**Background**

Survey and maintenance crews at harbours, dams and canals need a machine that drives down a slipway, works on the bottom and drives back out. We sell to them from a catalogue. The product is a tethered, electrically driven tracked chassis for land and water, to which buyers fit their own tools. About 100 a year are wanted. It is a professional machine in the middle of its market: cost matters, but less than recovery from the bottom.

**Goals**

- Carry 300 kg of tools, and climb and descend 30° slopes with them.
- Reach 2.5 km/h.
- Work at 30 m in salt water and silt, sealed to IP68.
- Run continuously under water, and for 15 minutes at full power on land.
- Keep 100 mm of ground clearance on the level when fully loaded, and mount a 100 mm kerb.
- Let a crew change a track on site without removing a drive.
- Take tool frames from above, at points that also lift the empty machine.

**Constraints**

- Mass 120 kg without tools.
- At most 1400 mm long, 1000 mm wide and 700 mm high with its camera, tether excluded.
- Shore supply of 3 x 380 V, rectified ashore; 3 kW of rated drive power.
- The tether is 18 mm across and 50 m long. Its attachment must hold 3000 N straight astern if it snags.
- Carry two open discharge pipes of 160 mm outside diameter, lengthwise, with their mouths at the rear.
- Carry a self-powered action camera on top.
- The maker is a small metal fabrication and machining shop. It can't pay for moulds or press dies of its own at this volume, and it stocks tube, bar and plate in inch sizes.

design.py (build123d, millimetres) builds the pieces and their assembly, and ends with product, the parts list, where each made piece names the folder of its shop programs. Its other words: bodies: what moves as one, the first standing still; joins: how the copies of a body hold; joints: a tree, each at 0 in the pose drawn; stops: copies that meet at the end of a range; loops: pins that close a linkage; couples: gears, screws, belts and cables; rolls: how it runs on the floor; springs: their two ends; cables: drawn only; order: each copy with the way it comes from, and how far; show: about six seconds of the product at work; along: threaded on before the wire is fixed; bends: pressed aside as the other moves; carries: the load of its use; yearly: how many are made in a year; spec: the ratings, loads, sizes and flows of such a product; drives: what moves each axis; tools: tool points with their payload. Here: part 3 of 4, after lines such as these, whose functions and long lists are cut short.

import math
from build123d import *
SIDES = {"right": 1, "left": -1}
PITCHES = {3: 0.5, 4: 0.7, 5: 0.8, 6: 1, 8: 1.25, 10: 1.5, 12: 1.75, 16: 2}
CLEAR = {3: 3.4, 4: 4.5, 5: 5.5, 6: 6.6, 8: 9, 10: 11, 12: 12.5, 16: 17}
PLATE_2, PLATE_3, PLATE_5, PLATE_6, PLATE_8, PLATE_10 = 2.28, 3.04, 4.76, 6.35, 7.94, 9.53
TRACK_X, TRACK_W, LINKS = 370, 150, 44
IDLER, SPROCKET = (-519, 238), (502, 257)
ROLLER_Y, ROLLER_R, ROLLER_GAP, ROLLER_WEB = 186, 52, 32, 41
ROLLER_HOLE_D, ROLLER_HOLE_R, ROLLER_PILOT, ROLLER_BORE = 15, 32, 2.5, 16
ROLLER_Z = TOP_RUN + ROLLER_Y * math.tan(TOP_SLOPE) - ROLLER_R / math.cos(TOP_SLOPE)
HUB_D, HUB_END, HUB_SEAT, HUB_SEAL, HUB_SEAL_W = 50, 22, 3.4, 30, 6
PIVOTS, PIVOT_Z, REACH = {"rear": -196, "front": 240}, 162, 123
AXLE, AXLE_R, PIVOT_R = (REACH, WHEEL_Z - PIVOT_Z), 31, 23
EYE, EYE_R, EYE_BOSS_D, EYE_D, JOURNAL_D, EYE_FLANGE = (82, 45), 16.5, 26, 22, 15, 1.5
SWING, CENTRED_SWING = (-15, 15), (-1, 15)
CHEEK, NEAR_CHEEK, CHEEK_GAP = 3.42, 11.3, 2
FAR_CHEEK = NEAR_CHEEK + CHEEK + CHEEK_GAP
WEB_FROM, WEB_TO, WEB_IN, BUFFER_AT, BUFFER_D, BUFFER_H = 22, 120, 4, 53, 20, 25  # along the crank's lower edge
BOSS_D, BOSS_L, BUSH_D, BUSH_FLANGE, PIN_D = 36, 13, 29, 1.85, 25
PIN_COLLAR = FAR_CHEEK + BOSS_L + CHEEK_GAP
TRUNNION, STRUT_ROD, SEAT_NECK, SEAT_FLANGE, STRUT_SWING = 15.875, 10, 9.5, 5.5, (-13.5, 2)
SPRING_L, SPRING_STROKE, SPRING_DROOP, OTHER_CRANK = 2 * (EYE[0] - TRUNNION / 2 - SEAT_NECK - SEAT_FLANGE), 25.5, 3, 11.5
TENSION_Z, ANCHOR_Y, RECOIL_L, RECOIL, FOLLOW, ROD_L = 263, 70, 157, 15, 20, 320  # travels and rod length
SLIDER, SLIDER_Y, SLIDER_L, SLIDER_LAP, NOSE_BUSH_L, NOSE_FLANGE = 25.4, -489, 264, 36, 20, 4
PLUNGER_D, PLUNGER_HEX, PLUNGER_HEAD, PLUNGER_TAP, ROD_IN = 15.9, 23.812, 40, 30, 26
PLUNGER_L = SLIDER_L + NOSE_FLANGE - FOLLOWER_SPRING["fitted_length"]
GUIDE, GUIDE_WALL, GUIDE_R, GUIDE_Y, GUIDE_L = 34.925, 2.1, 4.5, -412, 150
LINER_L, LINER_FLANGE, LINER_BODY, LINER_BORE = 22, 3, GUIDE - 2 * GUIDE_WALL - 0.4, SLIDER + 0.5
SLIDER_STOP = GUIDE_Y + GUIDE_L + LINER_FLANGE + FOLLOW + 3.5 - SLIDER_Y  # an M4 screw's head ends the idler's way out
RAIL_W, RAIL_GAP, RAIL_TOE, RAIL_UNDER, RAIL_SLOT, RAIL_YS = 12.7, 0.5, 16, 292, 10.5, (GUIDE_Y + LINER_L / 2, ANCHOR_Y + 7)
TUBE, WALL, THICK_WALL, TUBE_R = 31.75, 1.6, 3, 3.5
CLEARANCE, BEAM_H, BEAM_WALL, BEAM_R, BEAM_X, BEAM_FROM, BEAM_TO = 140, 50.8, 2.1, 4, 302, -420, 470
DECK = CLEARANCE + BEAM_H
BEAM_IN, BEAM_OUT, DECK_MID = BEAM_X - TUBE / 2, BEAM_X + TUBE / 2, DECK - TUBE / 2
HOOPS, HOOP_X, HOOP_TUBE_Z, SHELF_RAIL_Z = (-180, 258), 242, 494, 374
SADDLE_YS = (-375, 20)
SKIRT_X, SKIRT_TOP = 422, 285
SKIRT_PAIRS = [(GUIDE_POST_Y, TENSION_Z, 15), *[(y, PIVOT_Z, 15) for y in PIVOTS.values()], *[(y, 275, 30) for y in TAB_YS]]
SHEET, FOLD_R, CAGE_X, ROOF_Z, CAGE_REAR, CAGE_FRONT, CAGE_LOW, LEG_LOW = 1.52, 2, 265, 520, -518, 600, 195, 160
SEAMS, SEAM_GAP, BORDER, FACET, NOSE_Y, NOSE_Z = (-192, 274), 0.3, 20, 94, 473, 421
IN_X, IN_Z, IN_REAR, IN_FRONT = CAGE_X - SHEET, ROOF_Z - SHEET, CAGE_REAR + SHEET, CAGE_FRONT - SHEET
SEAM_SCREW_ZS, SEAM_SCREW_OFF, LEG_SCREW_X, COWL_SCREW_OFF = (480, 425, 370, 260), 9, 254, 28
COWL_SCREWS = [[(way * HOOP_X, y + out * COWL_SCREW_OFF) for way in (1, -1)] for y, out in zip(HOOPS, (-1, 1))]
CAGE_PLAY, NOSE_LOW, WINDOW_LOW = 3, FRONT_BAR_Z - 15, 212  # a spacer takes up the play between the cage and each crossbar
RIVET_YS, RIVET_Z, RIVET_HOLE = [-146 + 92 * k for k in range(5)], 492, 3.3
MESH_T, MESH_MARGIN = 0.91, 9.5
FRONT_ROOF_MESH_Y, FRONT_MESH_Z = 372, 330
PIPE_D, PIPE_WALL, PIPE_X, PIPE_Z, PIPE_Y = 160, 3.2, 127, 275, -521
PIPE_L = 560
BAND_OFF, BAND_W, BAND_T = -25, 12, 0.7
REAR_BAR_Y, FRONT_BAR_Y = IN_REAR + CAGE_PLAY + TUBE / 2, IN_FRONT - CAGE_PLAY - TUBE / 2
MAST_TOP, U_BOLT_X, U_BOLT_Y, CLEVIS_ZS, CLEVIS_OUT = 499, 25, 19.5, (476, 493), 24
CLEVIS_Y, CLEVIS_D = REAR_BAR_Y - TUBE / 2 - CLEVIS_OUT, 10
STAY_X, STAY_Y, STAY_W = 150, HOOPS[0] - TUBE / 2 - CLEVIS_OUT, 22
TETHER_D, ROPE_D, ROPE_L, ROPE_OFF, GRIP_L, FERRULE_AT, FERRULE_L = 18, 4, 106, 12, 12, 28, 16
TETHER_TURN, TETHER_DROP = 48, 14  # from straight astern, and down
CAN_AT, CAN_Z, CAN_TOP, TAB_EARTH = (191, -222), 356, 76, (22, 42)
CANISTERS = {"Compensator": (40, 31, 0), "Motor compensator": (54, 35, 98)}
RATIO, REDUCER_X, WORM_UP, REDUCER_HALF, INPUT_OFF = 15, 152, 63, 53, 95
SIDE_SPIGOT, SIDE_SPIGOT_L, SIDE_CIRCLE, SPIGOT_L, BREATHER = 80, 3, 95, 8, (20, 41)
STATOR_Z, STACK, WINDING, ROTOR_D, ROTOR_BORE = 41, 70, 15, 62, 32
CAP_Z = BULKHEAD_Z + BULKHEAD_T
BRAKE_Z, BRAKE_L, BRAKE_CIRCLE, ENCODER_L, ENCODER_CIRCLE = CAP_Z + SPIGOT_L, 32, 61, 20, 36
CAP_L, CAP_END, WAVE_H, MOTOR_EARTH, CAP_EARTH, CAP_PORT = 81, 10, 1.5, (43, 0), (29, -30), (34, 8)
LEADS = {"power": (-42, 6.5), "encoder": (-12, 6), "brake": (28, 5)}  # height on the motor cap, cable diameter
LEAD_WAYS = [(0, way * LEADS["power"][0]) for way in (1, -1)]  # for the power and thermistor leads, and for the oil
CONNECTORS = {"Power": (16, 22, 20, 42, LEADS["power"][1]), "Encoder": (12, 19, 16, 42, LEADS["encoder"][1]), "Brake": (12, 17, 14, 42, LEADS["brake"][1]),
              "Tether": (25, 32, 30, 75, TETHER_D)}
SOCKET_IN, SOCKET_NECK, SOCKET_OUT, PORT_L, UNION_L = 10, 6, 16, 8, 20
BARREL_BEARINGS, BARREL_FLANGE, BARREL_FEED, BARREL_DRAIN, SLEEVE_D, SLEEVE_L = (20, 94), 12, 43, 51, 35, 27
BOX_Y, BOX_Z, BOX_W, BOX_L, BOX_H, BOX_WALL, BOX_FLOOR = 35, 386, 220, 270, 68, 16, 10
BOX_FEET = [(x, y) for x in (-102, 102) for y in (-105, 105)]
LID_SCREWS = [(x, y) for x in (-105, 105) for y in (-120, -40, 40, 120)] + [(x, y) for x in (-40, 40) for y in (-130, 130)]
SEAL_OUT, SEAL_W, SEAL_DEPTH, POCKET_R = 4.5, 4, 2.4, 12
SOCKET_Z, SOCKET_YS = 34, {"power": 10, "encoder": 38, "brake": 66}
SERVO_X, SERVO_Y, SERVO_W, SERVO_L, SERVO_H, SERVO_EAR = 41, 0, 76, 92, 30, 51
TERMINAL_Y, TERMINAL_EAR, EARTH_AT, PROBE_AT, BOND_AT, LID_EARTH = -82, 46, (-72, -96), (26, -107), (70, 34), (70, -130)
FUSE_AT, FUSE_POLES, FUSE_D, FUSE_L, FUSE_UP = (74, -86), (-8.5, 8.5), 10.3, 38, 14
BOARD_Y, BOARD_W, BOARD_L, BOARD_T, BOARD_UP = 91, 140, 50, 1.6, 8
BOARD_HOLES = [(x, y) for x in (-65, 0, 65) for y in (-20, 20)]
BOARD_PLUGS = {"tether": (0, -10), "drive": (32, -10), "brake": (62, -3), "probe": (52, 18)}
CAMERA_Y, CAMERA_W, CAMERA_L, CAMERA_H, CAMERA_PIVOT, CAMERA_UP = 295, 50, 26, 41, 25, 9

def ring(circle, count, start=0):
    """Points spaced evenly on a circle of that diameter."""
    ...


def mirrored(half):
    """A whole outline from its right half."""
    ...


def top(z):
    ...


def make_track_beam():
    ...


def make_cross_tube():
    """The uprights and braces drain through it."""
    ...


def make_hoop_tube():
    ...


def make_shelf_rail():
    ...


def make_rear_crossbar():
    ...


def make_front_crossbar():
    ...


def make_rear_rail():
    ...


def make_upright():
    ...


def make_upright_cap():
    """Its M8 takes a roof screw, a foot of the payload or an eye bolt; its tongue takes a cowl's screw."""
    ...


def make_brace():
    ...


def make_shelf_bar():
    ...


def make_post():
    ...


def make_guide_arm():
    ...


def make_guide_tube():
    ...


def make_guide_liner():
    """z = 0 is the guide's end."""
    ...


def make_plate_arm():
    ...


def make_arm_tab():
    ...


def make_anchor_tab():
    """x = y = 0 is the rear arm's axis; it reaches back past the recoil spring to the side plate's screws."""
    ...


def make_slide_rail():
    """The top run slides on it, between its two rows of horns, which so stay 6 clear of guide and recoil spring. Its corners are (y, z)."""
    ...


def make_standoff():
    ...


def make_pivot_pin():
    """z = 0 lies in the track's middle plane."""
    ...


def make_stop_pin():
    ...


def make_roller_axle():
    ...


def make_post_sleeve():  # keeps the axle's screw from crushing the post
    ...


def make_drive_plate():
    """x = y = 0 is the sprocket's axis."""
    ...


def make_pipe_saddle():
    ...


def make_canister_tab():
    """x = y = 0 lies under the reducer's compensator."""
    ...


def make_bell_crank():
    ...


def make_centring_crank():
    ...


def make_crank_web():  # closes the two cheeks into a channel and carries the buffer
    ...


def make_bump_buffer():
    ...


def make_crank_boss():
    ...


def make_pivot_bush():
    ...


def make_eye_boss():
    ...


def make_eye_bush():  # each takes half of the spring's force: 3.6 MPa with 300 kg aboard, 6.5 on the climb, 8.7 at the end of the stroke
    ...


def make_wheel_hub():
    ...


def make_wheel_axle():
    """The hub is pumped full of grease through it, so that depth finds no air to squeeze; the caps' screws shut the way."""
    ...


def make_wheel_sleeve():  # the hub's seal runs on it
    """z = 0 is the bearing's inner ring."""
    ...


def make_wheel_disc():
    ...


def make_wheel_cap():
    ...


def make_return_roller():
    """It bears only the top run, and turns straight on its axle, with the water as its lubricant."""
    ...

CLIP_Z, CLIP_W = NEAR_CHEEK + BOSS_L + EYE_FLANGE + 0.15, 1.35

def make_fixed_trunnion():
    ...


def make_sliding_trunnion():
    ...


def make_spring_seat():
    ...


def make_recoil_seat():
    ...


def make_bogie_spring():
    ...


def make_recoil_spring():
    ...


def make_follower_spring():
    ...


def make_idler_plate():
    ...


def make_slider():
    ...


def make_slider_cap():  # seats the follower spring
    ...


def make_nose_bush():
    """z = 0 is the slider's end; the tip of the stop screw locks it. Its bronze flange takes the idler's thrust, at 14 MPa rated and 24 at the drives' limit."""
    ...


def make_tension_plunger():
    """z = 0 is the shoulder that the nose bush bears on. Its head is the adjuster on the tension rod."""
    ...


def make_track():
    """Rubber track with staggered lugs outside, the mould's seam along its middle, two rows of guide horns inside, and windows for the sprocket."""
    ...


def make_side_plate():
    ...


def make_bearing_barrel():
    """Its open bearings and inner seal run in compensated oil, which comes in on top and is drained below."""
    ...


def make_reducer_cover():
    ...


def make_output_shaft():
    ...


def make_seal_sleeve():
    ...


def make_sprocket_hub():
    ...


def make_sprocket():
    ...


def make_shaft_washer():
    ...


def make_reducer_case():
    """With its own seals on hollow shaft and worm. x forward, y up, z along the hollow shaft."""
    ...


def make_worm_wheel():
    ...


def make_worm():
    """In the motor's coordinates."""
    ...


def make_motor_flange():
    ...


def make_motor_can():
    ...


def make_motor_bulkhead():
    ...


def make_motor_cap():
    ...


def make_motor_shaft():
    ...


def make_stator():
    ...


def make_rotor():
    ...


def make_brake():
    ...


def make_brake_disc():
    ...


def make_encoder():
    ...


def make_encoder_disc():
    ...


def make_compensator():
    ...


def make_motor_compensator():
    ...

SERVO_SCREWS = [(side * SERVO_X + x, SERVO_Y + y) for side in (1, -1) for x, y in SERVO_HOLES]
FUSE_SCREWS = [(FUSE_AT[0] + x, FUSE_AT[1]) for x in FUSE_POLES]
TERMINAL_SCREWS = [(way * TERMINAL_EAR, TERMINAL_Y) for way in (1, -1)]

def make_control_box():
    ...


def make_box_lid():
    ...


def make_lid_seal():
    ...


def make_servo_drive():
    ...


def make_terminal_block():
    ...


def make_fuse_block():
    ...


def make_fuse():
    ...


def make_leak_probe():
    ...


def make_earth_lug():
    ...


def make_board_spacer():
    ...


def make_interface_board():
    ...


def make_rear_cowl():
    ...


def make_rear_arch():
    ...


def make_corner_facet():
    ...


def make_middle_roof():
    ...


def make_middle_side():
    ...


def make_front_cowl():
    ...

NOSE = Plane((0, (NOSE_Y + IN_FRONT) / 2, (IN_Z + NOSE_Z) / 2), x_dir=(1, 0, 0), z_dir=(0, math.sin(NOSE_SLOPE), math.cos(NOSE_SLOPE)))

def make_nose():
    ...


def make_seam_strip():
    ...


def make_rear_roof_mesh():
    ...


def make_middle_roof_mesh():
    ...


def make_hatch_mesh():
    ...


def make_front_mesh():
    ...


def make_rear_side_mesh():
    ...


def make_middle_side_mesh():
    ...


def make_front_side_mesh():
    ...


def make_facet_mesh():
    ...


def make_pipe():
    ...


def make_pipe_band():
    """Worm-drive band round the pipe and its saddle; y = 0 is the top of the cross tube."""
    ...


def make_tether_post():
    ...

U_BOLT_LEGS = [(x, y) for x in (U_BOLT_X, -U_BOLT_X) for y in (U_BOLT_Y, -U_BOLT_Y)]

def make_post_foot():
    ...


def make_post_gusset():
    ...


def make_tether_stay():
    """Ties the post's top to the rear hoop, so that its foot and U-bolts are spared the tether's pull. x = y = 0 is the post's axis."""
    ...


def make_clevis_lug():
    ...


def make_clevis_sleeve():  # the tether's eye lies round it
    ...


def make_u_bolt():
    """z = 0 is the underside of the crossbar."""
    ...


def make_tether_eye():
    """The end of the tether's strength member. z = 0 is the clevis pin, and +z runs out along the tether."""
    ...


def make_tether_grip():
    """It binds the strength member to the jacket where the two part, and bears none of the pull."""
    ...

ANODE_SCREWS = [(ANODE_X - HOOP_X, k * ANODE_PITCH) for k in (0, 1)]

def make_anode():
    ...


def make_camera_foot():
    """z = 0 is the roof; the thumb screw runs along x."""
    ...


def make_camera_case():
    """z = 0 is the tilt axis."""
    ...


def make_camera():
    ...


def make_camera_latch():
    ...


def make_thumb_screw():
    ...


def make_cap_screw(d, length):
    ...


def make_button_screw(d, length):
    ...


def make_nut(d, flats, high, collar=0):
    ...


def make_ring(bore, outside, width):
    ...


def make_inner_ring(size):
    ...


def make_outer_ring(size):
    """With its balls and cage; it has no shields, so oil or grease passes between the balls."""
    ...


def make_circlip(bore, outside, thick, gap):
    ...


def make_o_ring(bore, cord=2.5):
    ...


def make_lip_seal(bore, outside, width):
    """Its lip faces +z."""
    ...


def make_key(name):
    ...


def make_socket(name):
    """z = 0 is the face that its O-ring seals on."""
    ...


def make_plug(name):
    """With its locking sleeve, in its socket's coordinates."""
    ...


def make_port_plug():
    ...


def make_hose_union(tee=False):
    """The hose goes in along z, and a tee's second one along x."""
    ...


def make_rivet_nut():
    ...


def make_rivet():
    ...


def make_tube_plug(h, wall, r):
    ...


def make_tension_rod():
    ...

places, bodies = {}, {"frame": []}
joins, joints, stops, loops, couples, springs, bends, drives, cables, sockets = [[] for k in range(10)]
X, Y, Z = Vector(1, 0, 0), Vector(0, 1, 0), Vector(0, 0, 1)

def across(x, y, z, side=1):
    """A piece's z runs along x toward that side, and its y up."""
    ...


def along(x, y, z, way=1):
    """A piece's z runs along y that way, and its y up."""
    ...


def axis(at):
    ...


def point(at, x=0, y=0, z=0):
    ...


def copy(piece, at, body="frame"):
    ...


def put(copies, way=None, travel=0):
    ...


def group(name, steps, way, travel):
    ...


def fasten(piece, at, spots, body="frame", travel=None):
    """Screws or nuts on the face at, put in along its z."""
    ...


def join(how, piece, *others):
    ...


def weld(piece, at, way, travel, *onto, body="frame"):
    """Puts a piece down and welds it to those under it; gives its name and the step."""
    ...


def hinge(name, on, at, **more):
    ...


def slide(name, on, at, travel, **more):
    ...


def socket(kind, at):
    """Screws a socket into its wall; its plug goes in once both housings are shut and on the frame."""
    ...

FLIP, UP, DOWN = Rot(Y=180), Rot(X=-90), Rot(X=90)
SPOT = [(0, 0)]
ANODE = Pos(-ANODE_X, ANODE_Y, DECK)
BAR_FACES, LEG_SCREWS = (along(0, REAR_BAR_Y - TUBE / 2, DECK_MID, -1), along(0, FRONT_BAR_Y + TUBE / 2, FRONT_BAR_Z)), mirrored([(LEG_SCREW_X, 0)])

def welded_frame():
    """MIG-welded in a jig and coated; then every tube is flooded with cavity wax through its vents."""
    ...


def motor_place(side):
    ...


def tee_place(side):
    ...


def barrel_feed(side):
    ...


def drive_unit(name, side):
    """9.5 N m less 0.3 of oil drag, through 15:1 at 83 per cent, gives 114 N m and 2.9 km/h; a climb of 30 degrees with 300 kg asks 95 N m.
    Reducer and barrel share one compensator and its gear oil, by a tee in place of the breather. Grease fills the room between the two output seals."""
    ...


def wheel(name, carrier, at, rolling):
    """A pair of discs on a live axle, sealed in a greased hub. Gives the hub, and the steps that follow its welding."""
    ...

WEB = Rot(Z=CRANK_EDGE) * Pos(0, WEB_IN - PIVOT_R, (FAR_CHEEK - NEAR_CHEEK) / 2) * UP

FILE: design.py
def crank(name, at, swing, stop, trunnion, strut, rolling):
    """Two cheeks, welded to the hub and a web, each with a bushed boss and eye; the trunnion belongs to that part of the strut."""
    body, out = f"{name} crank", axis(at)
    faces = [at * Pos(Z=-NEAR_CHEEK - CHEEK), at * Pos(Z=FAR_CHEEK)]
    near, far = [copy("Bell crank" if swing == SWING else "Centring crank", face, body) for face in faces]
    hub, later = wheel(f"{name} wheel", body, at * Pos(*AXLE), rolling)
    web, (near_boss, far_boss) = copy("Crank web", at * WEB, body), [copy("Crank boss", face, body) for face in faces]
    eyes = [at * Pos(*EYE) * turn for turn in (Rot(), FLIP)]
    mouths = [eye * Pos(Z=-NEAR_CHEEK - BOSS_L) for eye in eyes]
    near_eye, far_eye = [copy("Eye boss", mouth, body) for mouth in mouths]
    join("weld", near, near_boss, near_eye, hub, web)
    join("weld", far, far_boss, far_eye, hub, web)
    steps = [put(near), *[put(piece, out, 25) for piece in (near_boss, near_eye, hub, web, far, far_boss, far_eye)], put(copy(trunnion, eyes[0], strut), out, 65)]
    for boss, end, eye_boss, eye, mouth in zip((near_boss, far_boss), (faces[0], faces[1] * Pos(Z=BOSS_L) * FLIP), (near_eye, far_eye), eyes, mouths):
        bushes = [copy("Pivot bush", end, body), copy("Eye bush", mouth, body)]
        join("press", boss, bushes[0])
        join("press", eye_boss, bushes[1])
        steps += [put(bushes, -axis(end), 25), put(copy("E-clip 12", eye * Pos(Z=0.02 - CLIP_Z - CLIP_W) * Rot(Z=-90), strut), Z, 25)]
    seat = at * WEB * Pos(BUFFER_AT, 0)
    steps += [fasten("Bump buffer", seat * Pos(Z=PLATE_3), SPOT, body, 14), fasten("Lock nut M6", seat * FLIP, SPOT, body, 14)]
    bends.append([steps[-2]["put"][0], stop])
    stops.extend({"joint": body, "at": limit, "between": [near, stop]} for limit in swing)
    return {"group": body, "steps": steps + later}


def bogie(name, side, y, frame, rolling):
    """Built on the bench, and slid onto its pivot and stop pins as one."""
    strut, sliding, steps = f"{name} strut", f"{name} strut slide", []
    for way, end, other, trunnion, carrier in ((1, "fore", "aft", "Fixed trunnion", strut), (-1, "aft", "fore", "Sliding trunnion", sliding)):
        body, at = f"{name} {end} crank", across(side * TRACK_X, y, PIVOT_Z, way)
        swing = CENTRED_SWING if (y, end) in ((PIVOTS["rear"], "fore"), (PIVOTS["front"], "aft")) else SWING
        steps += [crank(f"{name} {end}", at, swing, frame["stop", side, y, way], trunnion, carrier, rolling), put("@" + body, -Y if steps else None, 60)]
        # One wheel drops as the other rises
        hinge(body, "frame", at, axis=[way, 0, 0], range=list(swing), holds_by="load", **({"after": {f"{name} {other} crank": OTHER_CRANK}} if swing == SWING else {}))
    fore, aft = [across(side * TRACK_X, y + way * EYE[0], PIVOT_Z + EYE[1], way) for way in (1, -1)]
    line = along(side * TRACK_X, y, PIVOT_Z + EYE[1])
    spring = copy("Bogie spring", line * Pos(Z=-SPRING_L / 2), strut)
    pack = [put(spring), put(copy("Spring seat", line * Pos(Z=SPRING_L / 2) * FLIP, strut), Y, 55),
            put(copy("Spring seat", line * Pos(Z=-SPRING_L / 2), sliding), -Y, 55)]
    steps += [*group(f"{name} spring pack", pack, Z, 60), fasten("Screw M10x190", line * FLIP * Pos(Z=EYE[0] + TRUNNION / 2 + SPRING_DROOP), SPOT, strut),
              fasten("Thin nut M10", line * Pos(Z=EYE[0] + TRUNNION / 2), SPOT, strut, 12)]
    hinge(strut, f"{name} fore crank", fore, range=list(STRUT_SWING))
    slide(sliding, strut, aft, [-SPRING_DROOP, SPRING_STROKE])
    loops.append({"between": [sliding, f"{name} aft crank"], "at": point(aft), "axis": [1, 0, 0]})
    springs.append({"copy": spring, "from": [sliding, point(line, z=-SPRING_L / 2)], "to": [strut, point(line, z=SPRING_L / 2)]})
    return [*group(f"{name} bogie", steps, side * X, 140),
            put(copy("Circlip 25", across(side * (TRACK_X + PIN_COLLAR + 0.05), y, PIVOT_Z, side)), side * X, 25)]


def tensioner(name, side, frame, rolling):
    """The recoil spring is caged between the nuts on the rod, and the follower spring pushes the slider off the plunger on the rod's end.
    With the rod wound forward the idler goes 38 in, which frees the 60 of track that the horns need to pass over it."""
    body, recoil, at = f"{name} tensioner", f"{name} recoil", across(side * TRACK_X, *IDLER)
    line = lambda y: along(side * TRACK_X, y, TENSION_Z)
    ends = line(GUIDE_Y), line(GUIDE_Y + GUIDE_L) * FLIP
    liners = [copy("Guide liner", end) for end in ends]
    steps = [*[put(liner, -axis(end), 25) for liner, end in zip(liners, ends)], fasten("Button screw M4x4", ends[1] * Pos(0, GUIDE / 2, LINER_L / 2) * UP, SPOT)]
    slider, (hub, later) = copy("Slider", line(SLIDER_Y), body), wheel(f"{name} idler", body, at, rolling)
    plates = [copy("Idler plate", at * Pos(Z=z), body) for z in (SLIDER / 2, -SLIDER / 2 - CHEEK)]
    follower, bush = copy("Follower spring", line(SLIDER_Y), body), copy("Nose bush", line(SLIDER_Y + SLIDER_L), body)
    join("weld", slider, *plates)
    join("weld", hub, *plates)
    fork = [put(slider), weld("Slider cap", line(SLIDER_Y) * FLIP, -Y, 10, slider, body=body)[1], put(plates[0], X, 10), put(plates[1], -X, 10), put(hub, X, 45),
            *later, put(follower, Y, SLIDER_L + 5)]
    anchor, nose = ANCHOR_Y - TUBE / 2 - SEAT_FLANGE, SLIDER_Y + SLIDER_L + NOSE_FLANGE
    back = anchor - RECOIL_L
    seats = [copy("Recoil seat", line(back), recoil), copy("Recoil seat", line(anchor) * FLIP)]
    spring, stop = copy("Recoil spring", line(back)), copy("Lock nut M16", line(ANCHOR_Y + TUBE / 2), recoil)
    plunger, rod = copy("Tension plunger", line(nose), recoil), copy("Tension rod", line(nose + PLUNGER_HEAD - ROD_IN + ROD_L), recoil)
    nuts = [copy("Thin nut M16", line(y), recoil) for y in (back - SEAT_FLANGE - 8, back - SEAT_FLANGE - 16, nose + PLUNGER_HEAD)]
    screw = fasten("Screw M4x4", line(SLIDER_Y + SLIDER_STOP) * Pos(0, SLIDER / 2) * UP, SPOT, body)
    slide(recoil, "frame", line(ANCHOR_Y), [0, RECOIL])
    slide(body, recoil, line(GUIDE_Y), [-FOLLOW, 0], holds_by="load")
    stops.extend([{"joint": recoil, "at": 0, "between": [stop, frame["arm", side, ANCHOR_Y]]}, {"joint": recoil, "at": RECOIL, "between": seats},
                  {"joint": body, "at": 0, "between": [bush, plunger]}, {"joint": body, "at": -FOLLOW, "between": [screw["put"][0], liners[1]]}])
    springs.extend([{"copy": spring, "from": [recoil, point(line(back))], "to": ["frame", point(line(anchor))]},
                    {"copy": follower, "from": [body, point(line(SLIDER_Y))], "to": [recoil, point(line(nose - PLUNGER_L))]}])
    pack = [put(spring), put(seats[0], -Y, 65), put(seats[1], Y, 65)]
    # The rail's rear screw locks the rear liner too
    rail = [put(copy("Slide rail", across(side * TRACK_X, 0, 0)), Z, 20),
            *[fasten("Screw M4x20", Pos(side * TRACK_X, y, TENSION_Z + size / 2 + RAIL_TOE), SPOT) for y, size in zip(RAIL_YS, (GUIDE, TUBE))]]
    # The nuts and the pack are run onto the rod as it is pushed through its arm; they are listed before it
    return [*steps, *group(body, fork, -Y, 235), put(bush, Y, 25), screw, put(plunger, Y, PLUNGER_L + 5), *group(f"{name} recoil pack", pack, Z, 60),
            *[put(nut, Z, 40) for nut in nuts], put(rod, Y, ROD_L), put(stop, Y, 35), *rail]


def roller(name, side, rolling):
    body, at = f"{name} roller", across(side * TRACK_X, ROLLER_Y, ROLLER_Z, side)
    spool, end = copy("Return roller", at, body), at * Pos(Z=ROLLER_WEB + 0.3)
    hinge(body, "frame", at)
    rolling[body] = [spool]
    steps = [put(spool), put(copy("Roller axle", at), -side * X, 100), put(copy("Washer M8", end), side * X, 10), fasten("Button screw M8x12", end * Pos(Z=2), SPOT)]
    return [{"group": body, "steps": steps}, {"put": ["@" + body], "path": [[side * (ROLLER_PILOT + 0.5), 0, 0], [0, 0, 120]]},
            fasten("Screw M8x45", across(side * (BEAM_IN - 1), ROLLER_Y, ROLLER_Z, -side), SPOT)]


def running_gear(name, side, frame):
    rolling = {}
    steps = tensioner(name, side, frame, rolling)
    for end, y in PIVOTS.items():
        steps += bogie(f"{name} {end}", side, y, frame, rolling)
    unit, sprocket = drive_unit(name, side)
    steps += roller(name, side, rolling) + unit
    track = copy("Track", across(side * TRACK_X, 0, 0))
    for body, discs in rolling.items():
        couples.append({"follows": body, "drive": f"{name} drive", "between": [discs[0], sprocket], "belt": track})
    # The endless track is slipped over its wheels with the idler drawn back
    return steps + [{"put": [track], "in_place": "wound"}]


def side_plate(side):
    skirt = copy("Side plate", across(side * (SKIRT_X + PLATE_3 / 2) - PLATE_3 / 2, 0, 0))
    spots = [(side * (y + way * apart / 2), z) for y, z, apart in SKIRT_PAIRS for way in (1, -1)]
    return [put(skirt, side * X, 40), fasten("Button screw M6x12", across(side * (SKIRT_X + PLATE_3), 0, 0, side), spots)]


BOX = Pos(0, BOX_Y, BOX_Z)


def earth_point(at, travel=12):
    """A cable lug under a screw of its own, on a spot that is masked from the coat."""
    return [put(copy("Earth lug", at), axis(at), travel), fasten("Screw M4x8", at * Pos(Z=3), SPOT, travel=travel)]


def control_box():
    floor = BOX * Pos(Z=BOX_FLOOR)
    board_holes = [(x, BOARD_Y + y) for x, y in BOARD_HOLES]
    block, fuses = copy("Fuse block", floor * Pos(*FUSE_AT)), [copy("Fuse", floor * Pos(*spot, FUSE_UP) * Rot(X=90)) for spot in FUSE_SCREWS]
    join("clamp", block, *fuses)
    steps = [put(copy("Control box", BOX)), put([copy("Servo drive", floor * Pos(side * SERVO_X, SERVO_Y)) for side in SIDES.values()]
                                               + [copy("Terminal block", floor * Pos(0, TERMINAL_Y)), copy("Leak probe", floor * Pos(*PROBE_AT) * Rot(Z=90)),
                                                  copy("Earth lug", floor * Pos(*EARTH_AT) * Rot(Z=90))], Z, 70),
             fasten("Screw M4x8", floor * Pos(Z=3), SERVO_SCREWS + TERMINAL_SCREWS + [EARTH_AT, PROBE_AT], travel=70),
             fasten("Board spacer", floor, board_holes, travel=70),
             put(block, Z, 70), fasten("Screw M3x8", floor * Pos(Z=4), FUSE_SCREWS, travel=70), put(fuses, Z, 70),
             *earth_point(along(BOND_AT[0], BOX_Y - BOX_L / 2, BOX_Z + BOND_AT[1], -1)),
             put(copy("Interface board", floor * Pos(0, BOARD_Y, BOARD_UP)), Z, 60), fasten("Screw M3x6", floor * Pos(Z=BOARD_UP + BOARD_T), board_holes, travel=60),
             *[socket(lead.capitalize(), across(side * BOX_W / 2, BOX_Y + y, BOX_Z + SOCKET_Z, side)) for side in SIDES.values() for lead, y in SOCKET_YS.items()],
             socket("Tether", along(0, BOX_Y - BOX_L / 2, BOX_Z + SOCKET_Z, -1)), fasten("Port plug", along(0, BOX_Y + BOX_L / 2, BOX_Z + SOCKET_Z), SPOT, travel=12),
             put(copy("Lid seal", BOX * Pos(Z=BOX_H - SEAL_DEPTH + 1.5)), Z, 8), put(copy("Box lid", BOX * Pos(Z=BOX_H)), Z, 10),
             fasten("Screw M4x20", BOX * Pos(Z=BOX_H + PLATE_8), LID_SCREWS), *earth_point(BOX * Pos(*LID_EARTH, BOX_H + PLATE_8))]
    return [*group("control box", steps, Z, 150), fasten("Screw M6x16", BOX * Pos(Z=-3) * Rot(X=180), BOX_FEET),
            *[fasten(f"{kind} plug", at, SPOT, travel=12) for kind, at in sockets]]


def deck_fittings(frame):
    steps = earth_point(Pos(CAN_AT[0] + TAB_EARTH[0], CAN_AT[1] + TAB_EARTH[1], CAN_Z) * Rot(Z=180), 60)
    for side in SIDES.values():
        pipe = copy("Pipe", along(side * PIPE_X, PIPE_Y, PIPE_Z))
        bands = [copy("Pipe band", along(side * PIPE_X, y + BAND_OFF, DECK, side)) for y in SADDLE_YS]
        for band, y in zip(bands, SADDLE_YS):
            join("clamp", band, pipe, frame["saddle", side, y])
        steps += [put(bands, -Y, 25), put(pipe, -Y, PIPE_L + 20)]
        for piece, (d, ears, y) in CANISTERS.items():
            can = Pos(side * CAN_AT[0], CAN_AT[1] + y, CAN_Z)
            way_in = {"path": [[0, 0, 40], [0, 6, 0], [0, 0, 130]]} if y else {"from": list(Z), "travel": 20}
            steps += [put(copy(piece, can)) | way_in, fasten("Screw M5x10", can * Pos(Z=4), ring(2 * ears, 2, 90), travel=85)]
    foot, head = Pos(0, REAR_BAR_Y, DECK), Pos(0, REAR_BAR_Y, MAST_TOP)
    base = copy("Post foot", foot)
    post, second = weld("Tether post", foot * Pos(Z=PLATE_6), Z, 10, base)
    gussets = [weld("Post gusset", foot * Rot(Z=turn) * Pos(TUBE / 2, PLATE_3 / 2, PLATE_6) * DOWN, Z + Plane(Rot(Z=turn)).x_dir, 10, base, post)[1]
               for turn in range(0, 360, 90)]
    lugs = [weld("Clevis lug", Pos(0, CLEVIS_Y, z), -Y, 10, post)[1] for z in CLEVIS_ZS]
    mast, eyes = [put(base), second, *gussets, *lugs, weld("Tether stay", head, Z, 10, post)[1]], mirrored([(STAY_X, STAY_Y)])
    return [put(copy("Anode", ANODE), Z, 10), fasten("Screw M4x20", ANODE * Pos(Z=9), ANODE_SCREWS, travel=30), *group("tether post", mast, Z, 10),
            put([copy("U-bolt", foot * Pos(way * U_BOLT_X, 0, -TUBE)) for way in (1, -1)], -Z, 55),
            fasten("Lock nut M5", foot * Pos(Z=PLATE_6), U_BOLT_LEGS, travel=40), fasten("Screw M6x16", Pos(Z=MAST_TOP + PLATE_3), eyes),
            fasten("Lock nut M6", Pos(Z=MAST_TOP - PLATE_3) * FLIP, eyes, travel=14)] + steps

def cage():
    """The cowls are TIG-welded at their corners and the meshes spot-welded behind their windows.
    The cage goes on with 3 of play at each end; the four spacers are picked to fill what the frame leaves."""
    home = Pos()
    inside = lambda side, thick: across(side * (IN_X - thick / 2) - thick / 2, 0, 0)
    ceiling = Pos(Z=IN_Z - MESH_T)
    cowl = copy("Rear cowl", home)
    rear = [put(cowl), weld("Rear roof mesh", ceiling, -Z, 20, cowl)[1],
            *[weld("Rear side mesh", inside(side, MESH_T), -side * X, 5, cowl)[1] for side in SIDES.values()]]
    arch, step = weld("Rear arch", Plane.XZ.offset(-IN_REAR).location, -Y, 10, cowl)
    rear.append(step)
    for name, side in SIDES.items():
        out = Vector(side, -1, 1).normalized()
        at = Plane((side * (IN_X - FACET / 3), IN_REAR + FACET / 3, IN_Z - FACET / 3), x_dir=(1, side, 0), z_dir=out).location
        facet = copy("Corner facet", at)
        join("weld", facet, cowl, arch)
        rear += group(f"{name} facet", [put(facet), weld("Facet mesh", at * Pos(Z=-MESH_T), -out, 5, facet)[1]], out, 10)
    cowl, nose = copy("Front cowl", home), copy("Nose", home)
    join("weld", nose, cowl)
    front = [put(cowl), weld("Front mesh", ceiling * Pos(Y=FRONT_ROOF_MESH_Y), -Z, 20, cowl)[1],
             *[weld("Front side mesh", inside(side, MESH_T), -side * X, 5, cowl)[1] for side in SIDES.values()],
             *group("nose", [put(nose), weld("Front mesh", NOSE.location * Pos(Z=-MESH_T), -NOSE.z_dir, 5, nose)[1],
                             weld("Front mesh", along(0, IN_FRONT - MESH_T, FRONT_MESH_Z), -Y, 5, nose)[1]], Y, 20)]
    roof = copy("Middle roof", home)
    steps = [put(roof), weld("Middle roof mesh", ceiling, -Z, 20, roof)[1], weld("Hatch mesh", ceiling, -Z, 20, roof)[1],
             *[weld("Seam strip", inside(side, PLATE_2) * Pos(y, 0), -side * X, 10, roof)[1] for side in SIDES.values() for y in SEAMS],
             *group("rear cowl", rear, -Y, 30), *group("front cowl", front, Y, 30)]
    for name, side in SIDES.items():
        skin = across(side * CAGE_X, 0, 0, side)
        sheet = copy("Middle side", across(side * (IN_X + SHEET / 2) - SHEET / 2, 0, 0))
        panel = [put(sheet), weld("Middle side mesh", inside(side, MESH_T), -side * X, 5, sheet)[1],
                 fasten("Rivet", skin, [(side * y, RIVET_Z) for y in RIVET_YS], travel=8)]
        steps += [*group(f"{name} panel", panel, side * X, 10), fasten("Button screw M3x5", skin,
                [(side * (y + way * SEAM_SCREW_OFF), z) for y in SEAMS for way in (1, -1) for z in SEAM_SCREW_ZS])]
    return [*group("cage", steps, Z, 380), fasten("Roof screw M8x12", top(ROOF_Z).location, [(way * HOOP_X, y) for way in (1, -1) for y in HOOPS]),
            fasten("Button screw M4x12", top(ROOF_Z).location, COWL_SCREWS[0] + COWL_SCREWS[1]),
            put([copy("Cage spacer", face * Pos(*spot)) for face in BAR_FACES for spot in LEG_SCREWS], -Z, 25),
            *[fasten("Button screw M4x12", face * Pos(Z=CAGE_PLAY + SHEET), LEG_SCREWS) for face in BAR_FACES]], cowl


def camera(cowl):
    at, body = Pos(0, CAMERA_Y, ROOF_Z + CAMERA_PIVOT), "camera tilt"
    foot, unit = copy("Camera foot", Pos(0, CAMERA_Y, ROOF_Z)), [copy(piece, at, body) for piece in ("Camera case", "Camera", "Camera latch")]
    join("glue", foot, cowl)
    hinge(body, "frame", at, range=[-102, 102], holds_by=[foot, unit[0]])
    return [put(foot, Z, 10), put(unit, Z, 20), fasten("Thumb screw", across(8, CAMERA_Y, ROOF_Z + CAMERA_PIVOT), SPOT, travel=20)]


ROPE = Pos(0, CLEVIS_Y, (sum(CLEVIS_ZS) + PLATE_3) / 2) * Rot(Z=-TETHER_TURN) * Rot(X=90 + TETHER_DROP)
GRIP = ROPE * Pos(-ROPE_OFF, 0, ROPE_L)


def tether_end():
    """The eye goes round the sleeve, and both between the lugs of the clevis. Gives the steps and the sleeve."""
    lower, upper = [Pos(0, CLEVIS_Y, z) for z in CLEVIS_ZS]
    eye, grip, sleeve = copy("Tether eye", ROPE), copy("Tether grip", GRIP), copy("Clevis sleeve", lower * Pos(Z=PLATE_3))
    join("clamp", grip, eye)
    join("linked", eye, sleeve)
    return [*group("tether end", [put(eye), put(grip, axis(ROPE), 25), put(sleeve, Z, 25)], -Y, 30),
            fasten("Screw M6x30", upper * Pos(Z=PLATE_3), SPOT), fasten("Lock nut M6", lower * FLIP, SPOT, travel=14)], sleeve


order, frame = welded_frame()
for name, side in SIDES.items():
    order += running_gear(name, side, frame) + side_plate(side)
order += control_box() + deck_fittings(frame)
cage_steps, front_cowl = cage()
tether_steps, clevis = tether_end()
order += cage_steps + camera(front_cowl) + tether_steps

# Supply. The shore cabinet takes 3 x 380 V and holds isolator, breaker, earth-leakage trip, contactor, stop button, rectifier, chopper and braking resistor.
# The tether ends in a plug on the box, which a hand reaches through the open rear, and each motor lead has a plug at both ends. It brings:
#   540 V DC, 2.5 mm2, 6.5 A rated and 12 A peak -> terminal block -> two 16 A fuses -> each servo drive -> its stator, 3.5 A and 6.7 A peak, by 4 x 0.75 mm2
#     The servo drives are set to give no more than 200 N m at the sprocket, which spares the idler's slider in a jam
#   earth, 2.5 mm2 -> lug in the box -> straps to its lid and to the frame; each motor cable's fourth core -> lugs on cap and bulkhead -> the stator's core.
#     The screws of motor can, flange and cage sit on bare spots and in bare threads
#   24 V 3 A, 1.5 mm2, set to 26 V ashore -> terminal block -> interface board -> logic of both drives, and both brakes (0.6 A each) through its two switches
#   stop loop, 24 V 20 mA -> the board's relay, which feeds the drives' safe-torque-off inputs and the brakes; the stop button opens it and drops the contactor
#   RS-485 -> board -> both drives; each encoder -> its drive; each winding thermistor (in the brake's cable) and the leak probe -> board
# The link stands at 591 V on mains 10 per cent high. In braking the chopper ashore holds it at 680 V, with 100 ohms for 4.6 kW; at 780 V the drives
# trip and the brakes close. Tether, motor leads, their connectors, terminal block and fuses are rated 1000 V; no plug of the board carries more than 26 V.
# Heat leaves through the aluminium of box and drives: full power for good under water, and for about 20 minutes on land, until the thermistors cut it.
def cable(d, finish, *points):
    """Points as (place, direction), all on the frame."""
    cables.append({"d": d, "finish": finish, "through": [["frame", list(at), list(Vector(way).normalized())] for at, way in points]})


def board_plug(name, side=1):
    x, y = BOARD_PLUGS[name]
    return side * x, BOX_Y + BOARD_Y + y, BOARD_TOP


SOCKET_UP, DECK_IN, INLET_Y = BOX_Z + SOCKET_Z, BOX_Z + BOX_FLOOR, BOX_Y - BOX_L / 2
BOARD_TOP, TAIL_Y = DECK_IN + BOARD_UP + BOARD_T, SPROCKET[0] - INPUT_OFF - CAP_Z - CAP_L
# The tether hangs slack between the pipes, so that no pull reaches its plug
cable(TETHER_D, "black rubber", ((0, INLET_Y - CONNECTORS["Tether"][3], SOCKET_UP), -Y), ((0, -240, 355), -Z), ((0, -240, 305), -Z),
      ((-8, -305, 240), (-0.15, -1, 0)), ((-20, -385, 240), (-0.15, -1, 0)), ((-30, -450, 305), Z), ((-30, -450, 378), Z), ((-38, -510, 447), (-0.3, -1, 0.35)),
      (point(GRIP), axis(GRIP)), ((-230, -740, 396), (-0.65, -0.68, -0.35)), ((-340, -850, 315), (-0.6, -0.6, -0.5)))
cable(14, "grey plastic", ((0, INLET_Y + SOCKET_IN, SOCKET_UP), Y), ((0, BOX_Y + TERMINAL_Y - 8, SOCKET_UP), Y))
# Past the grip the strength member goes in under the jacket, and runs on to its anchor on the reel
cable(ROPE_D, "stainless steel", (point(GRIP, ROPE_OFF, 0, GRIP_L), axis(GRIP)), (point(GRIP, 0, 0, 5 * GRIP_L), axis(GRIP)))
cable(4, "yellow plastic", ((LID_EARTH[0] + 13, BOX_Y + LID_EARTH[1], BOX_Z + BOX_H + PLATE_8 + 2.5), (1, -1, 0.2)), ((103, INLET_Y - 14, 444), -Z),
      ((BOND_AT[0] + 13, INLET_Y - 2.5, BOX_Z + BOND_AT[1] + 2), (-1, 0.3, -0.2)))
cable(3, "yellow plastic", ((-35, BOX_Y + TERMINAL_Y - 8, DECK_IN + 14), -Y), ((-55, BOX_Y - 104, DECK_IN + 18), -X),
      ((EARTH_AT[0], BOX_Y + EARTH_AT[1] + 10, DECK_IN + 3), -Z))
cable(6, "grey plastic", ((0, BOX_Y + TERMINAL_Y + 8, SOCKET_UP + 5), Y), ((0, BOX_Y + 50, SOCKET_UP + 16), Y), (board_plug("tether"), -Z))
cable(2, "grey plastic", ((PROBE_AT[0] - 10, BOX_Y + PROBE_AT[1], DECK_IN + 9), Z), ((PROBE_AT[0] - 8, BOX_Y - 88, DECK_IN + 53), Y),
      ((50, BOX_Y + 80, DECK_IN + 48), Y), (board_plug("probe"), -Z))
cable(4, "yellow plastic", ((BOND_AT[0] + 13, BOX_Y - BOX_L / 2 - 1.5, BOX_Z + BOND_AT[1]), (1, -0.5, 0)), ((135, -150, 398), (0.6, -0.6, -0.4)),
      ((180, CAN_AT[1] + TAB_EARTH[1], CAN_Z + 18), (1, -0.1, -0.4)), ((CAN_AT[0] + TAB_EARTH[0] - 13, CAN_AT[1] + TAB_EARTH[1], CAN_Z + 2.5), (1, 0, -0.9)))
for k, ((x, y), finish) in enumerate(zip(FUSE_SCREWS, ("red plastic", "black plastic"))):
    clip_z, reach = DECK_IN + FUSE_UP + 3, FUSE_L / 2 - 3
    cable(3.5, finish, ((35 - 8 * k, BOX_Y + TERMINAL_Y - 8, SOCKET_UP), -Y), ((50, BOX_Y + y - reach - 2 - 4 * k, SOCKET_UP + 6 + 5 * k), X),
          ((x, BOX_Y + y - reach, clip_z), -Z))
    for side in SIDES.values():
        plug = side * SERVO_X + 36 * k - 18, BOX_Y + SERVO_Y - SERVO_L / 2 - 2, DECK_IN + SERVO_H - 1
        cable(3.5, finish, ((x, BOX_Y + y + reach, clip_z), Z), (((x + plug[0]) / 2, BOX_Y - 64, DECK_IN + 45 + 4 * k), (plug[0] - x, 30, 0)), (plug, -Z))
for side in SIDES.values():
    x, worm_z, out = side * REDUCER_X, SPROCKET[1] + WORM_UP, side * X
    drive_plug, inside = side * (SERVO_X + SERVO_W / 2), lambda u, v, w: point(motor_place(side), u, v, w)
    ends, cap_in = {"power": STATOR_Z + STACK + WINDING, "encoder": BRAKE_Z + BRAKE_L + ENCODER_L, "brake": BRAKE_Z + BRAKE_L}, CAP_Z + CAP_L - CAP_END
    for lead, (high, d) in LEADS.items():
        y, plug = BOX_Y + SOCKET_YS[lead], CONNECTORS[lead.capitalize()][3]
        bend = side * (BOX_W / 2 + plug + 21)
        cable(3.5, "grey plastic", (board_plug("brake", side), Z) if lead == "brake" else ((drive_plug, y, SOCKET_UP), out),
              ((side * (BOX_W / 2 - SOCKET_IN), y, SOCKET_UP), out))
        cable(d, "black rubber", ((side * (BOX_W / 2 + plug), y, SOCKET_UP), out), ((bend, y, SOCKET_UP - 21), -Z), ((bend, y, worm_z + high + 34), -Z),
              ((x, TAIL_Y - plug, worm_z + high), Y))
        cable(4, "grey plastic", (inside(0, high, cap_in), Y), (inside(0, high, ends[lead]), Y))
    # Under the cap, the thermistor's pair goes to the brake's socket, and the earth core from the motor's to both lugs and the stator's core
    cable(3, "white plastic", (inside(*LEAD_WAYS[1], ends["power"]), -Y), (inside(*LEAD_WAYS[1], BRAKE_Z + BRAKE_L), -Y),
          (inside(0, LEADS["brake"][0] + 3.5, cap_in), -Y))
    cap_lug, bulkhead_lug = inside(CAP_EARTH[0] - 13, CAP_EARTH[1], cap_in - 2), inside(MOTOR_EARTH[0], -13, BRAKE_Z + 2)
    cable(2, "yellow plastic", (inside(3.5, LEAD_WAYS[0][1], cap_in), (0.6, 1, 0.5)), (cap_lug, (1, -0.5, 0.9)))
    cable(2, "yellow plastic", (cap_lug, Y), (inside(30, -31, BRAKE_Z + 30), (0.4, 1, 0.3)), (bulkhead_lug, (0.1, 1, 0.6)))
    cable(2, "yellow plastic", (bulkhead_lug, (-0.3, -0.3, -1)), (inside(24, -36, BRAKE_Z + 10), (-1, 0, -0.6)), (inside(3.2, LEAD_WAYS[0][1], BRAKE_Z), Y),
          (inside(3.2, LEAD_WAYS[0][1], ends["power"]), Y))
    cable(3, "grey plastic", ((side * (SERVO_X - 18), BOX_Y + SERVO_Y + SERVO_L / 2 + 5, SOCKET_UP), Y), (board_plug("drive", side), -Z))
    # Oil hoses: compensator to the reducer's tee, tee to the barrel, and the second compensator to the motor's cap
    can_x, can_top, second = side * CAN_AT[0], CAN_Z + CAN_TOP, CAN_AT[1] + CANISTERS["Motor compensator"][2]
    tee, feed, union = tee_place(side), barrel_feed(side), (side * CAP_PORT[0], CAP_PORT[1])
    cable(8, "black rubber", ((can_x, CAN_AT[1], can_top - 10), Z), ((can_x, CAN_AT[1], can_top + 4), Z), ((can_x + side * 6, CAN_AT[1] + 32, 468), Y + out / 4),
          ((can_x + side * 19, second, 468), Y), ((can_x + side * 12, 200, 445), (0, 1, -0.08)), ((x, SPROCKET[0] - 20, worm_z + 108), Y),
          (point(tee, z=UNION_L + 10), -Z), (point(tee, z=UNION_L - 2), -Z))
    cable(8, "black rubber", (point(tee, UNION_L - 8, 0, UNION_L - 8), out), (point(tee, 2 * UNION_L, 0, UNION_L - 8), out), (point(feed, z=UNION_L + 6), -Z),
          (point(feed, z=UNION_L - 8), -Z))
    cable(8, "black rubber", ((can_x, second, can_top - 10), Z), ((can_x, second, can_top + 2), Z), ((can_x, second + 30, can_top + 30), Y),
          ((can_x + side * 3, 50, 385), (0, 1, -0.9)), (inside(*union, CAP_Z + CAP_L + UNION_L + 15), Y), (inside(*union, CAP_Z + CAP_L + UNION_L - 8), Y))

if __name__ == "__main__":
    def copies(piece, shape):
        return [at * shape for at in places[piece]]

    assembly = Compound(children=[
        *copies("Track beam", make_track_beam()),  # Track beam
        *copies("Cross tube", make_cross_tube()),  # Cross tube
        *copies("Rear crossbar", make_rear_crossbar()),  # Rear crossbar
        *copies("Front crossbar", make_front_crossbar()),  # Front crossbar
        *copies("Rear rail", make_rear_rail()),  # Rear rail
        *copies("Upright", make_upright()),  # Upright
        *copies("Upright cap", make_upright_cap()),  # Upright cap
        *copies("Hoop tube", make_hoop_tube()),  # Hoop tube
        *copies("Shelf rail", make_shelf_rail()),  # Shelf rail
        *copies("Shelf bar", make_shelf_bar()),  # Shelf bar
        *copies("Brace", make_brace()),  # Brace
        *copies("Post", make_post()),  # Post
        *copies("Post sleeve", make_post_sleeve()),  # Post sleeve
        *copies("Guide arm", make_guide_arm()),  # Guide arm
        *copies("Plate arm", make_plate_arm()),  # Plate arm
        *copies("Arm tab", make_arm_tab()),  # Arm tab
        *copies("Anchor tab", make_anchor_tab()),  # Anchor tab
        *copies("Drive plate", make_drive_plate()),  # Drive plate
        *copies("Pipe saddle", make_pipe_saddle()),  # Pipe saddle
        *copies("Canister tab", make_canister_tab()),  # Canister tab
        *copies("Bell crank", make_bell_crank()),  # Bell crank
        *copies("Centring crank", make_centring_crank()),  # Centring crank
        *copies("Crank web", make_crank_web()),  # Crank web
        *copies("Crank boss", make_crank_boss()),  # Crank boss
        *copies("Eye boss", make_eye_boss()),  # Eye boss
        *copies("Wheel hub", make_wheel_hub()),  # Wheel hub
        *copies("Idler plate", make_idler_plate()),  # Idler plate
        *copies("Stop pin", make_stop_pin()),  # Stop pin
        *copies("Tether post", make_tether_post()),  # Tether post
        *copies("Post foot", make_post_foot()),  # Post foot
        *copies("Post gusset", make_post_gusset()),  # Post gusset
        *copies("Tether stay", make_tether_stay()),  # Tether stay
        *copies("Clevis lug", make_clevis_lug()),  # Clevis lug
        *copies("Pivot pin", make_pivot_pin()),  # Pivot pin
        *copies("Roller axle", make_roller_axle()),  # Roller axle
        *copies("Clevis sleeve", make_clevis_sleeve()),  # Clevis sleeve
        *copies("Wheel axle", make_wheel_axle()),  # Wheel axle
        *copies("Fixed trunnion", make_fixed_trunnion()),  # Fixed trunnion
        *copies("Sliding trunnion", make_sliding_trunnion()),  # Sliding trunnion
        *copies("Tension plunger", make_tension_plunger()),  # Tension plunger
        *copies("Shaft washer", make_shaft_washer()),  # Shaft washer
        *copies("Motor shaft", make_motor_shaft()),  # Motor shaft
        *copies("Guide tube", make_guide_tube()),  # Guide tube
        *copies("Slider", make_slider()),  # Slider
        *copies("Slider cap", make_slider_cap()),  # Slider cap
        *copies("Standoff", make_standoff()),  # Standoff
        *copies("Sprocket", make_sprocket()),  # Sprocket
        *copies("Output shaft", make_output_shaft()),  # Output shaft
        *copies("Seal sleeve", make_seal_sleeve()),  # Seal sleeve
        *copies("Wheel sleeve", make_wheel_sleeve()),  # Wheel sleeve
        *copies("Sprocket hub", make_sprocket_hub()),  # Sprocket hub
        *copies("Bearing barrel", make_bearing_barrel()),  # Bearing barrel
        *copies("Reducer cover", make_reducer_cover()),  # Reducer cover
        *copies("Motor flange", make_motor_flange()),  # Motor flange
        *copies("Motor can", make_motor_can()),  # Motor can
        *copies("Motor bulkhead", make_motor_bulkhead()),  # Motor bulkhead
        *copies("Motor cap", make_motor_cap()),  # Motor cap
        *copies("Control box", make_control_box()),  # Control box
        *copies("Box lid", make_box_lid()),  # Box lid
        *copies("Wheel cap", make_wheel_cap()),  # Wheel cap
        *copies("Recoil seat", make_recoil_seat()),  # Recoil seat
        *copies("Wheel disc", make_wheel_disc()),  # Wheel disc
        *copies("Return roller", make_return_roller()),  # Return roller
        *copies("Slide rail", make_slide_rail()),  # Slide rail
        *copies("Pivot bush", make_pivot_bush()),  # Pivot bush
        *copies("Eye bush", make_eye_bush()),  # Eye bush
        *copies("Guide liner", make_guide_liner()),  # Guide liner
        *copies("Nose bush", make_nose_bush()),  # Nose bush
        *copies("Spring seat", make_spring_seat()),  # Spring seat
        *copies("Bogie spring", make_bogie_spring()),  # Bogie spring
        *copies("Recoil spring", make_recoil_spring()),  # Recoil spring
        *copies("Follower spring", make_follower_spring()),  # Follower spring
        *copies("Rear cowl", make_rear_cowl()),  # Rear cowl
        *copies("Rear arch", make_rear_arch()),  # Rear arch
        *copies("Corner facet", make_corner_facet()),  # Corner facet
        *copies("Middle roof", make_middle_roof()),  # Middle roof
        *copies("Middle side", make_middle_side()),  # Middle side
        *copies("Front cowl", make_front_cowl()),  # Front cowl
        *copies("Nose", make_nose()),  # Nose
        *copies("Seam strip", make_seam_strip()),  # Seam strip
        *copies("Rear roof mesh", make_rear_roof_mesh()),  # Rear roof mesh
        *copies("Middle roof mesh", make_middle_roof_mesh()),  # Middle roof mesh
        *copies("Hatch mesh", make_hatch_mesh()),  # Hatch mesh
        *copies("Front mesh", make_front_mesh()),  # Front mesh
        *copies("Rear side mesh", make_rear_side_mesh()),  # Rear side mesh
        *copies("Middle side mesh", make_middle_side_mesh()),  # Middle side mesh
        *copies("Front side mesh", make_front_side_mesh()),  # Front side mesh
        *copies("Facet mesh", make_facet_mesh()),  # Facet mesh
        *copies("Side plate", make_side_plate()),  # Side plate
        *copies("Pipe", make_pipe()),  # Pipe
        *copies("Interface board", make_interface_board()),  # Interface board
        *copies("Track", make_track()),  # Track
        *copies("Reducer case", make_reducer_case()),  # Reducer case
        *copies("Worm wheel", make_worm_wheel()),  # Worm wheel
        *copies("Worm", make_worm()),  # Worm
        *copies("Stator", make_stator()),  # Stator
        *copies("Rotor", make_rotor()),  # Rotor
        *copies("Brake", make_brake()),  # Brake
        *copies("Brake disc", make_brake_disc()),  # Brake disc
        *copies("Encoder", make_encoder()),  # Encoder
        *copies("Encoder disc", make_encoder_disc()),  # Encoder disc
        *copies("Compensator", make_compensator()),  # Compensator
        *copies("Motor compensator", make_motor_compensator()),  # Motor compensator
        *copies("Hose union", make_hose_union()),  # Hose union
        *copies("Hose tee", make_hose_union(tee=True)),  # Hose tee
        *copies("Port plug", make_port_plug()),  # Port plug
        *copies("Bump buffer", make_bump_buffer()),  # Bump buffer
        *copies("Lid seal", make_lid_seal()),  # Lid seal
        *copies("Servo drive", make_servo_drive()),  # Servo drive
        *copies("Terminal block", make_terminal_block()),  # Terminal block
        *copies("Fuse block", make_fuse_block()),  # Fuse block
        *copies("Fuse", make_fuse()),  # Fuse
        *copies("Leak probe", make_leak_probe()),  # Leak probe
        *copies("Earth lug", make_earth_lug()),  # Earth lug
        *copies("Board spacer", make_board_spacer()),  # Board spacer
        *copies("Pipe band", make_pipe_band()),  # Pipe band
        *copies("U-bolt", make_u_bolt()),  # U-bolt
        *copies("Tether grip", make_tether_grip()),  # Tether grip
        *copies("Tether eye", make_tether_eye()),  # Tether eye
        *copies("Anode", make_anode()),  # Anode
        *copies("Camera foot", make_camera_foot()),  # Camera foot
        *copies("Camera case", make_camera_case()),  # Camera case
        *copies("Camera", make_camera()),  # Camera
        *copies("Camera latch", make_camera_latch()),  # Camera latch
        *copies("Thumb screw", make_thumb_screw()),  # Thumb screw
        *copies("Rivet", make_rivet()),  # Rivet
        *copies("Tension rod", make_tension_rod()),  # Tension rod
        *copies("Bearing 6004 outer", make_outer_ring("6004")),  # Bearing 6004 outer
        *copies("Bearing 6004 inner", make_inner_ring("6004")),  # Bearing 6004 inner
        *copies("Bearing 6203 outer", make_outer_ring("6203")),  # Bearing 6203 outer
        *copies("Bearing 6203 inner", make_inner_ring("6203")),  # Bearing 6203 inner
        *copies("Bearing 6205 outer", make_outer_ring("6205")),  # Bearing 6205 outer
        *copies("Bearing 6205 inner", make_inner_ring("6205")),  # Bearing 6205 inner
        *copies("Reducer key", make_key("Reducer key")),  # Reducer key
        *copies("Sprocket key", make_key("Sprocket key")),  # Sprocket key
        *copies("Motor key", make_key("Motor key")),  # Motor key
        *copies("Brake key", make_key("Brake key")),  # Brake key
        *copies("O-ring 25", make_o_ring(25)),  # O-ring 25
        *copies("Face O-ring", make_o_ring(SIDE_SPIGOT, 1.5)),  # Face O-ring
        *copies("O-ring 98", make_o_ring(98)),  # O-ring 98
        *copies("O-ring 103", make_o_ring(103)),  # O-ring 103
        *copies("O-ring 106", make_o_ring(106)),  # O-ring 106
        *copies("Wheel seal", make_lip_seal(HUB_SEAL, 42, HUB_SEAL_W)),  # Wheel seal
        *copies("Output lip seal", make_lip_seal(SLEEVE_D, 52, 7)),  # Output lip seal
        *copies("Circlip 25", make_circlip(23.9, 30, 1.2, 3)),  # Circlip 25
        *copies("Circlip 42", make_circlip(37.5, 44.5, 1.75, 8)),  # Circlip 42
        *copies("Circlip 52", make_circlip(46.5, 55, 2, 10)),  # Circlip 52
        *copies("E-clip 12", make_circlip(12, 23, 1.3, 10.2)),  # E-clip 12
        *copies("Power socket", make_socket("Power")),  # Power socket
        *copies("Power plug", make_plug("Power")),  # Power plug
        *copies("Encoder socket", make_socket("Encoder")),  # Encoder socket
        *copies("Encoder plug", make_plug("Encoder")),  # Encoder plug
        *copies("Brake socket", make_socket("Brake")),  # Brake socket
        *copies("Brake plug", make_plug("Brake")),  # Brake plug
        *copies("Tether socket", make_socket("Tether")),  # Tether socket
        *copies("Tether plug", make_plug("Tether")),  # Tether plug
        *copies("Beam plug", make_tube_plug(BEAM_H, BEAM_WALL, BEAM_R)),  # Beam plug
        *copies("Post plug", make_tube_plug(TUBE, THICK_WALL, TUBE_R)),  # Post plug
        *copies("Wave spring", make_ring(33, 39, WAVE_H)),  # Wave spring
        *copies("Rivet nut M4", make_rivet_nut()),  # Rivet nut M4
        *copies("Washer M8", make_ring(8.4, 24, 2)),  # Washer M8
        *copies("Cage spacer", make_ring(CLEAR[4], 12, CAGE_PLAY)),  # Cage spacer
        *copies("Thin nut M10", make_nut(10, 16, 5)),  # Thin nut M10
        *copies("Thin nut M16", make_nut(16, 24, 8)),  # Thin nut M16
        *copies("Lock nut M5", make_nut(5, 8, 4.7, 1.5)),  # Lock nut M5
        *copies("Lock nut M6", make_nut(6, 10, 5.2, 1.8)),  # Lock nut M6
        *copies("Lock nut M16", make_nut(16, 24, 14.8, 4.8)),  # Lock nut M16
        *copies("Button screw M3x5", make_button_screw(3, 5)),  # Button screw M3x5
        *copies("Button screw M4x4", make_button_screw(4, 4)),  # Button screw M4x4
        *copies("Button screw M4x12", make_button_screw(4, 12)),  # Button screw M4x12
        *copies("Button screw M6x12", make_button_screw(6, 12)),  # Button screw M6x12
        *copies("Button screw M8x12", make_button_screw(8, 12)),  # Button screw M8x12
        *copies("Roof screw M8x12", make_button_screw(8, 12)),  # Roof screw M8x12
        *copies("Screw M3x6", make_cap_screw(3, 6)),  # Screw M3x6
        *copies("Screw M3x8", make_cap_screw(3, 8)),  # Screw M3x8
        *copies("Screw M3x25", make_cap_screw(3, 25)),  # Screw M3x25
        *copies("Screw M4x4", make_cap_screw(4, 4)),  # Screw M4x4
        *copies("Screw M4x8", make_cap_screw(4, 8)),  # Screw M4x8
        *copies("Screw M4x20", make_cap_screw(4, 20)),  # Screw M4x20
        *copies("Screw M4x30", make_cap_screw(4, 30)),  # Screw M4x30
        *copies("Screw M4x40", make_cap_screw(4, 40)),  # Screw M4x40
        *copies("Screw M5x10", make_cap_screw(5, 10)),  # Screw M5x10
        *copies("Screw M6x16", make_cap_screw(6, 16)),  # Screw M6x16
        *copies("Screw M6x30", make_cap_screw(6, 30)),  # Screw M6x30
        *copies("Screw M8x16", make_cap_screw(8, 16)),  # Screw M8x16
        *copies("Screw M8x20", make_cap_screw(8, 20)),  # Screw M8x20
        *copies("Screw M8x25", make_cap_screw(8, 25)),  # Screw M8x25
        *copies("Screw M8x45", make_cap_screw(8, 45)),  # Screw M8x45
        *copies("Screw M10x25", make_cap_screw(10, 25)),  # Screw M10x25
        *copies("Screw M10x190", make_cap_screw(10, 190)),  # Screw M10x190
    ])

STEEL, STAINLESS, SHAFT_STEEL, ALUMINIUM = "structural steel S355", "stainless steel 304", "stainless steel 420", "aluminium 6061-T6"
BLACK, RED, ANODISED, POLYMER, BRIGHT = "#1c1c1f paint", "#ee2740 paint", "black anodised aluminium", "#242426 plastic", "stainless steel"
REDUCER = "worm gearbox NMRV 063, 15:1, hollow shaft 25, servo flange 130, with its bearings, seals and gear oil"
MOTOR = "frameless servo motor 110 x 70, 380 V 1.5 kW 1500 rpm 9.5 N m, oil-proof winding with thermistor"
BRAKE, ENCODER = "spring-applied multi-disc brake 24 V 14 W, 10 N m running in oil", "potted magnetic hollow-shaft encoder 2500 lines 5 V, oil-proof to 10 bar"
ACTION_CAMERA = "action camera with its own cell, in a 40 m dive case"
POLES = {"Power": "4 poles 1000 V 16 A", "Encoder": "8 poles 50 V 1 A", "Brake": "4 poles 50 V 3 A", "Tether": "3 poles 1000 V 25 A and 6 poles 50 V 5 A"}


def made(material, finish, *names):
    return {name: {"folder": name.lower().replace(" ", "_"), "material": material, "finish": finish} for name in names}


def bought(name, material, finish, grams=None, **more):
    return {"bought": name, "material": material, "finish": finish, **({"grams": grams} if grams else {}), **more}


def threads(male, d, plane, spots, depth, pitch=None):
    """Threads that run that deep into the face on the plane."""
    return [{"male": male, "d": d, "pitch": pitch or PITCHES[d], "from": point(plane.location, x, y), "to": point(plane.location, x, y, -depth)} for x, y in spots]


pieces = {
    **made(STEEL, BLACK, "Track beam", "Cross tube", "Rear crossbar", "Front crossbar", "Rear rail", "Upright", "Upright cap", "Hoop tube",
           "Shelf rail", "Shelf bar", "Brace", "Post", "Post sleeve", "Guide arm", "Plate arm", "Arm tab", "Anchor tab", "Drive plate", "Pipe saddle", "Canister tab",
           "Bell crank", "Centring crank", "Crank web", "Crank boss", "Eye boss", "Wheel hub", "Idler plate", "Stop pin", "Tether post", "Post foot", "Post gusset",
           "Tether stay", "Clevis lug"),
    **made(STAINLESS, BRIGHT, "Pivot pin", "Roller axle", "Clevis sleeve", "Wheel axle", "Fixed trunnion", "Sliding trunnion", "Shaft washer", "Motor shaft"),
    **made(STAINLESS, BLACK, "Guide tube", "Slider", "Slider cap", "Standoff", "Sprocket", "Tension plunger"),
    **made(STAINLESS, BRIGHT, "Follower spring"),
    **made("phosphor bronze", "bronze", "Nose bush"),
    **made(SHAFT_STEEL, BRIGHT, "Output shaft", "Seal sleeve", "Wheel sleeve"),
    **made(SHAFT_STEEL, BLACK, "Sprocket hub"),
    **made(ALUMINIUM, ANODISED, "Bearing barrel", "Reducer cover", "Motor flange", "Motor can", "Motor bulkhead", "Motor cap", "Control box", "Box lid", "Wheel cap",
           "Recoil seat"),
    **made("HDPE", POLYMER, "Wheel disc", "Return roller", "Slide rail"),
    **made("acetal (POM)", POLYMER, "Pivot bush", "Eye bush", "Guide liner", "Spring seat"),
    **made("spring steel", BLACK, "Bogie spring", "Recoil spring"),
    **made("steel DC01", RED, "Rear cowl", "Rear arch", "Corner facet", "Middle roof", "Middle side", "Front cowl", "Nose", "Seam strip", "Rear roof mesh",
           "Middle roof mesh", "Hatch mesh", "Front mesh", "Rear side mesh", "Middle side mesh", "Front side mesh", "Facet mesh"),
    **made("aluminium 5052-H32", RED, "Side plate"),
    **made("PVC", BLACK, "Pipe"),
    **made("FR4", "green plastic", "Interface board"),
    "Track": bought(f"rubber track {TRACK_W} x 60 x {LINKS}, steel cord", "rubber", "#1b1b1d rubber", 8200),
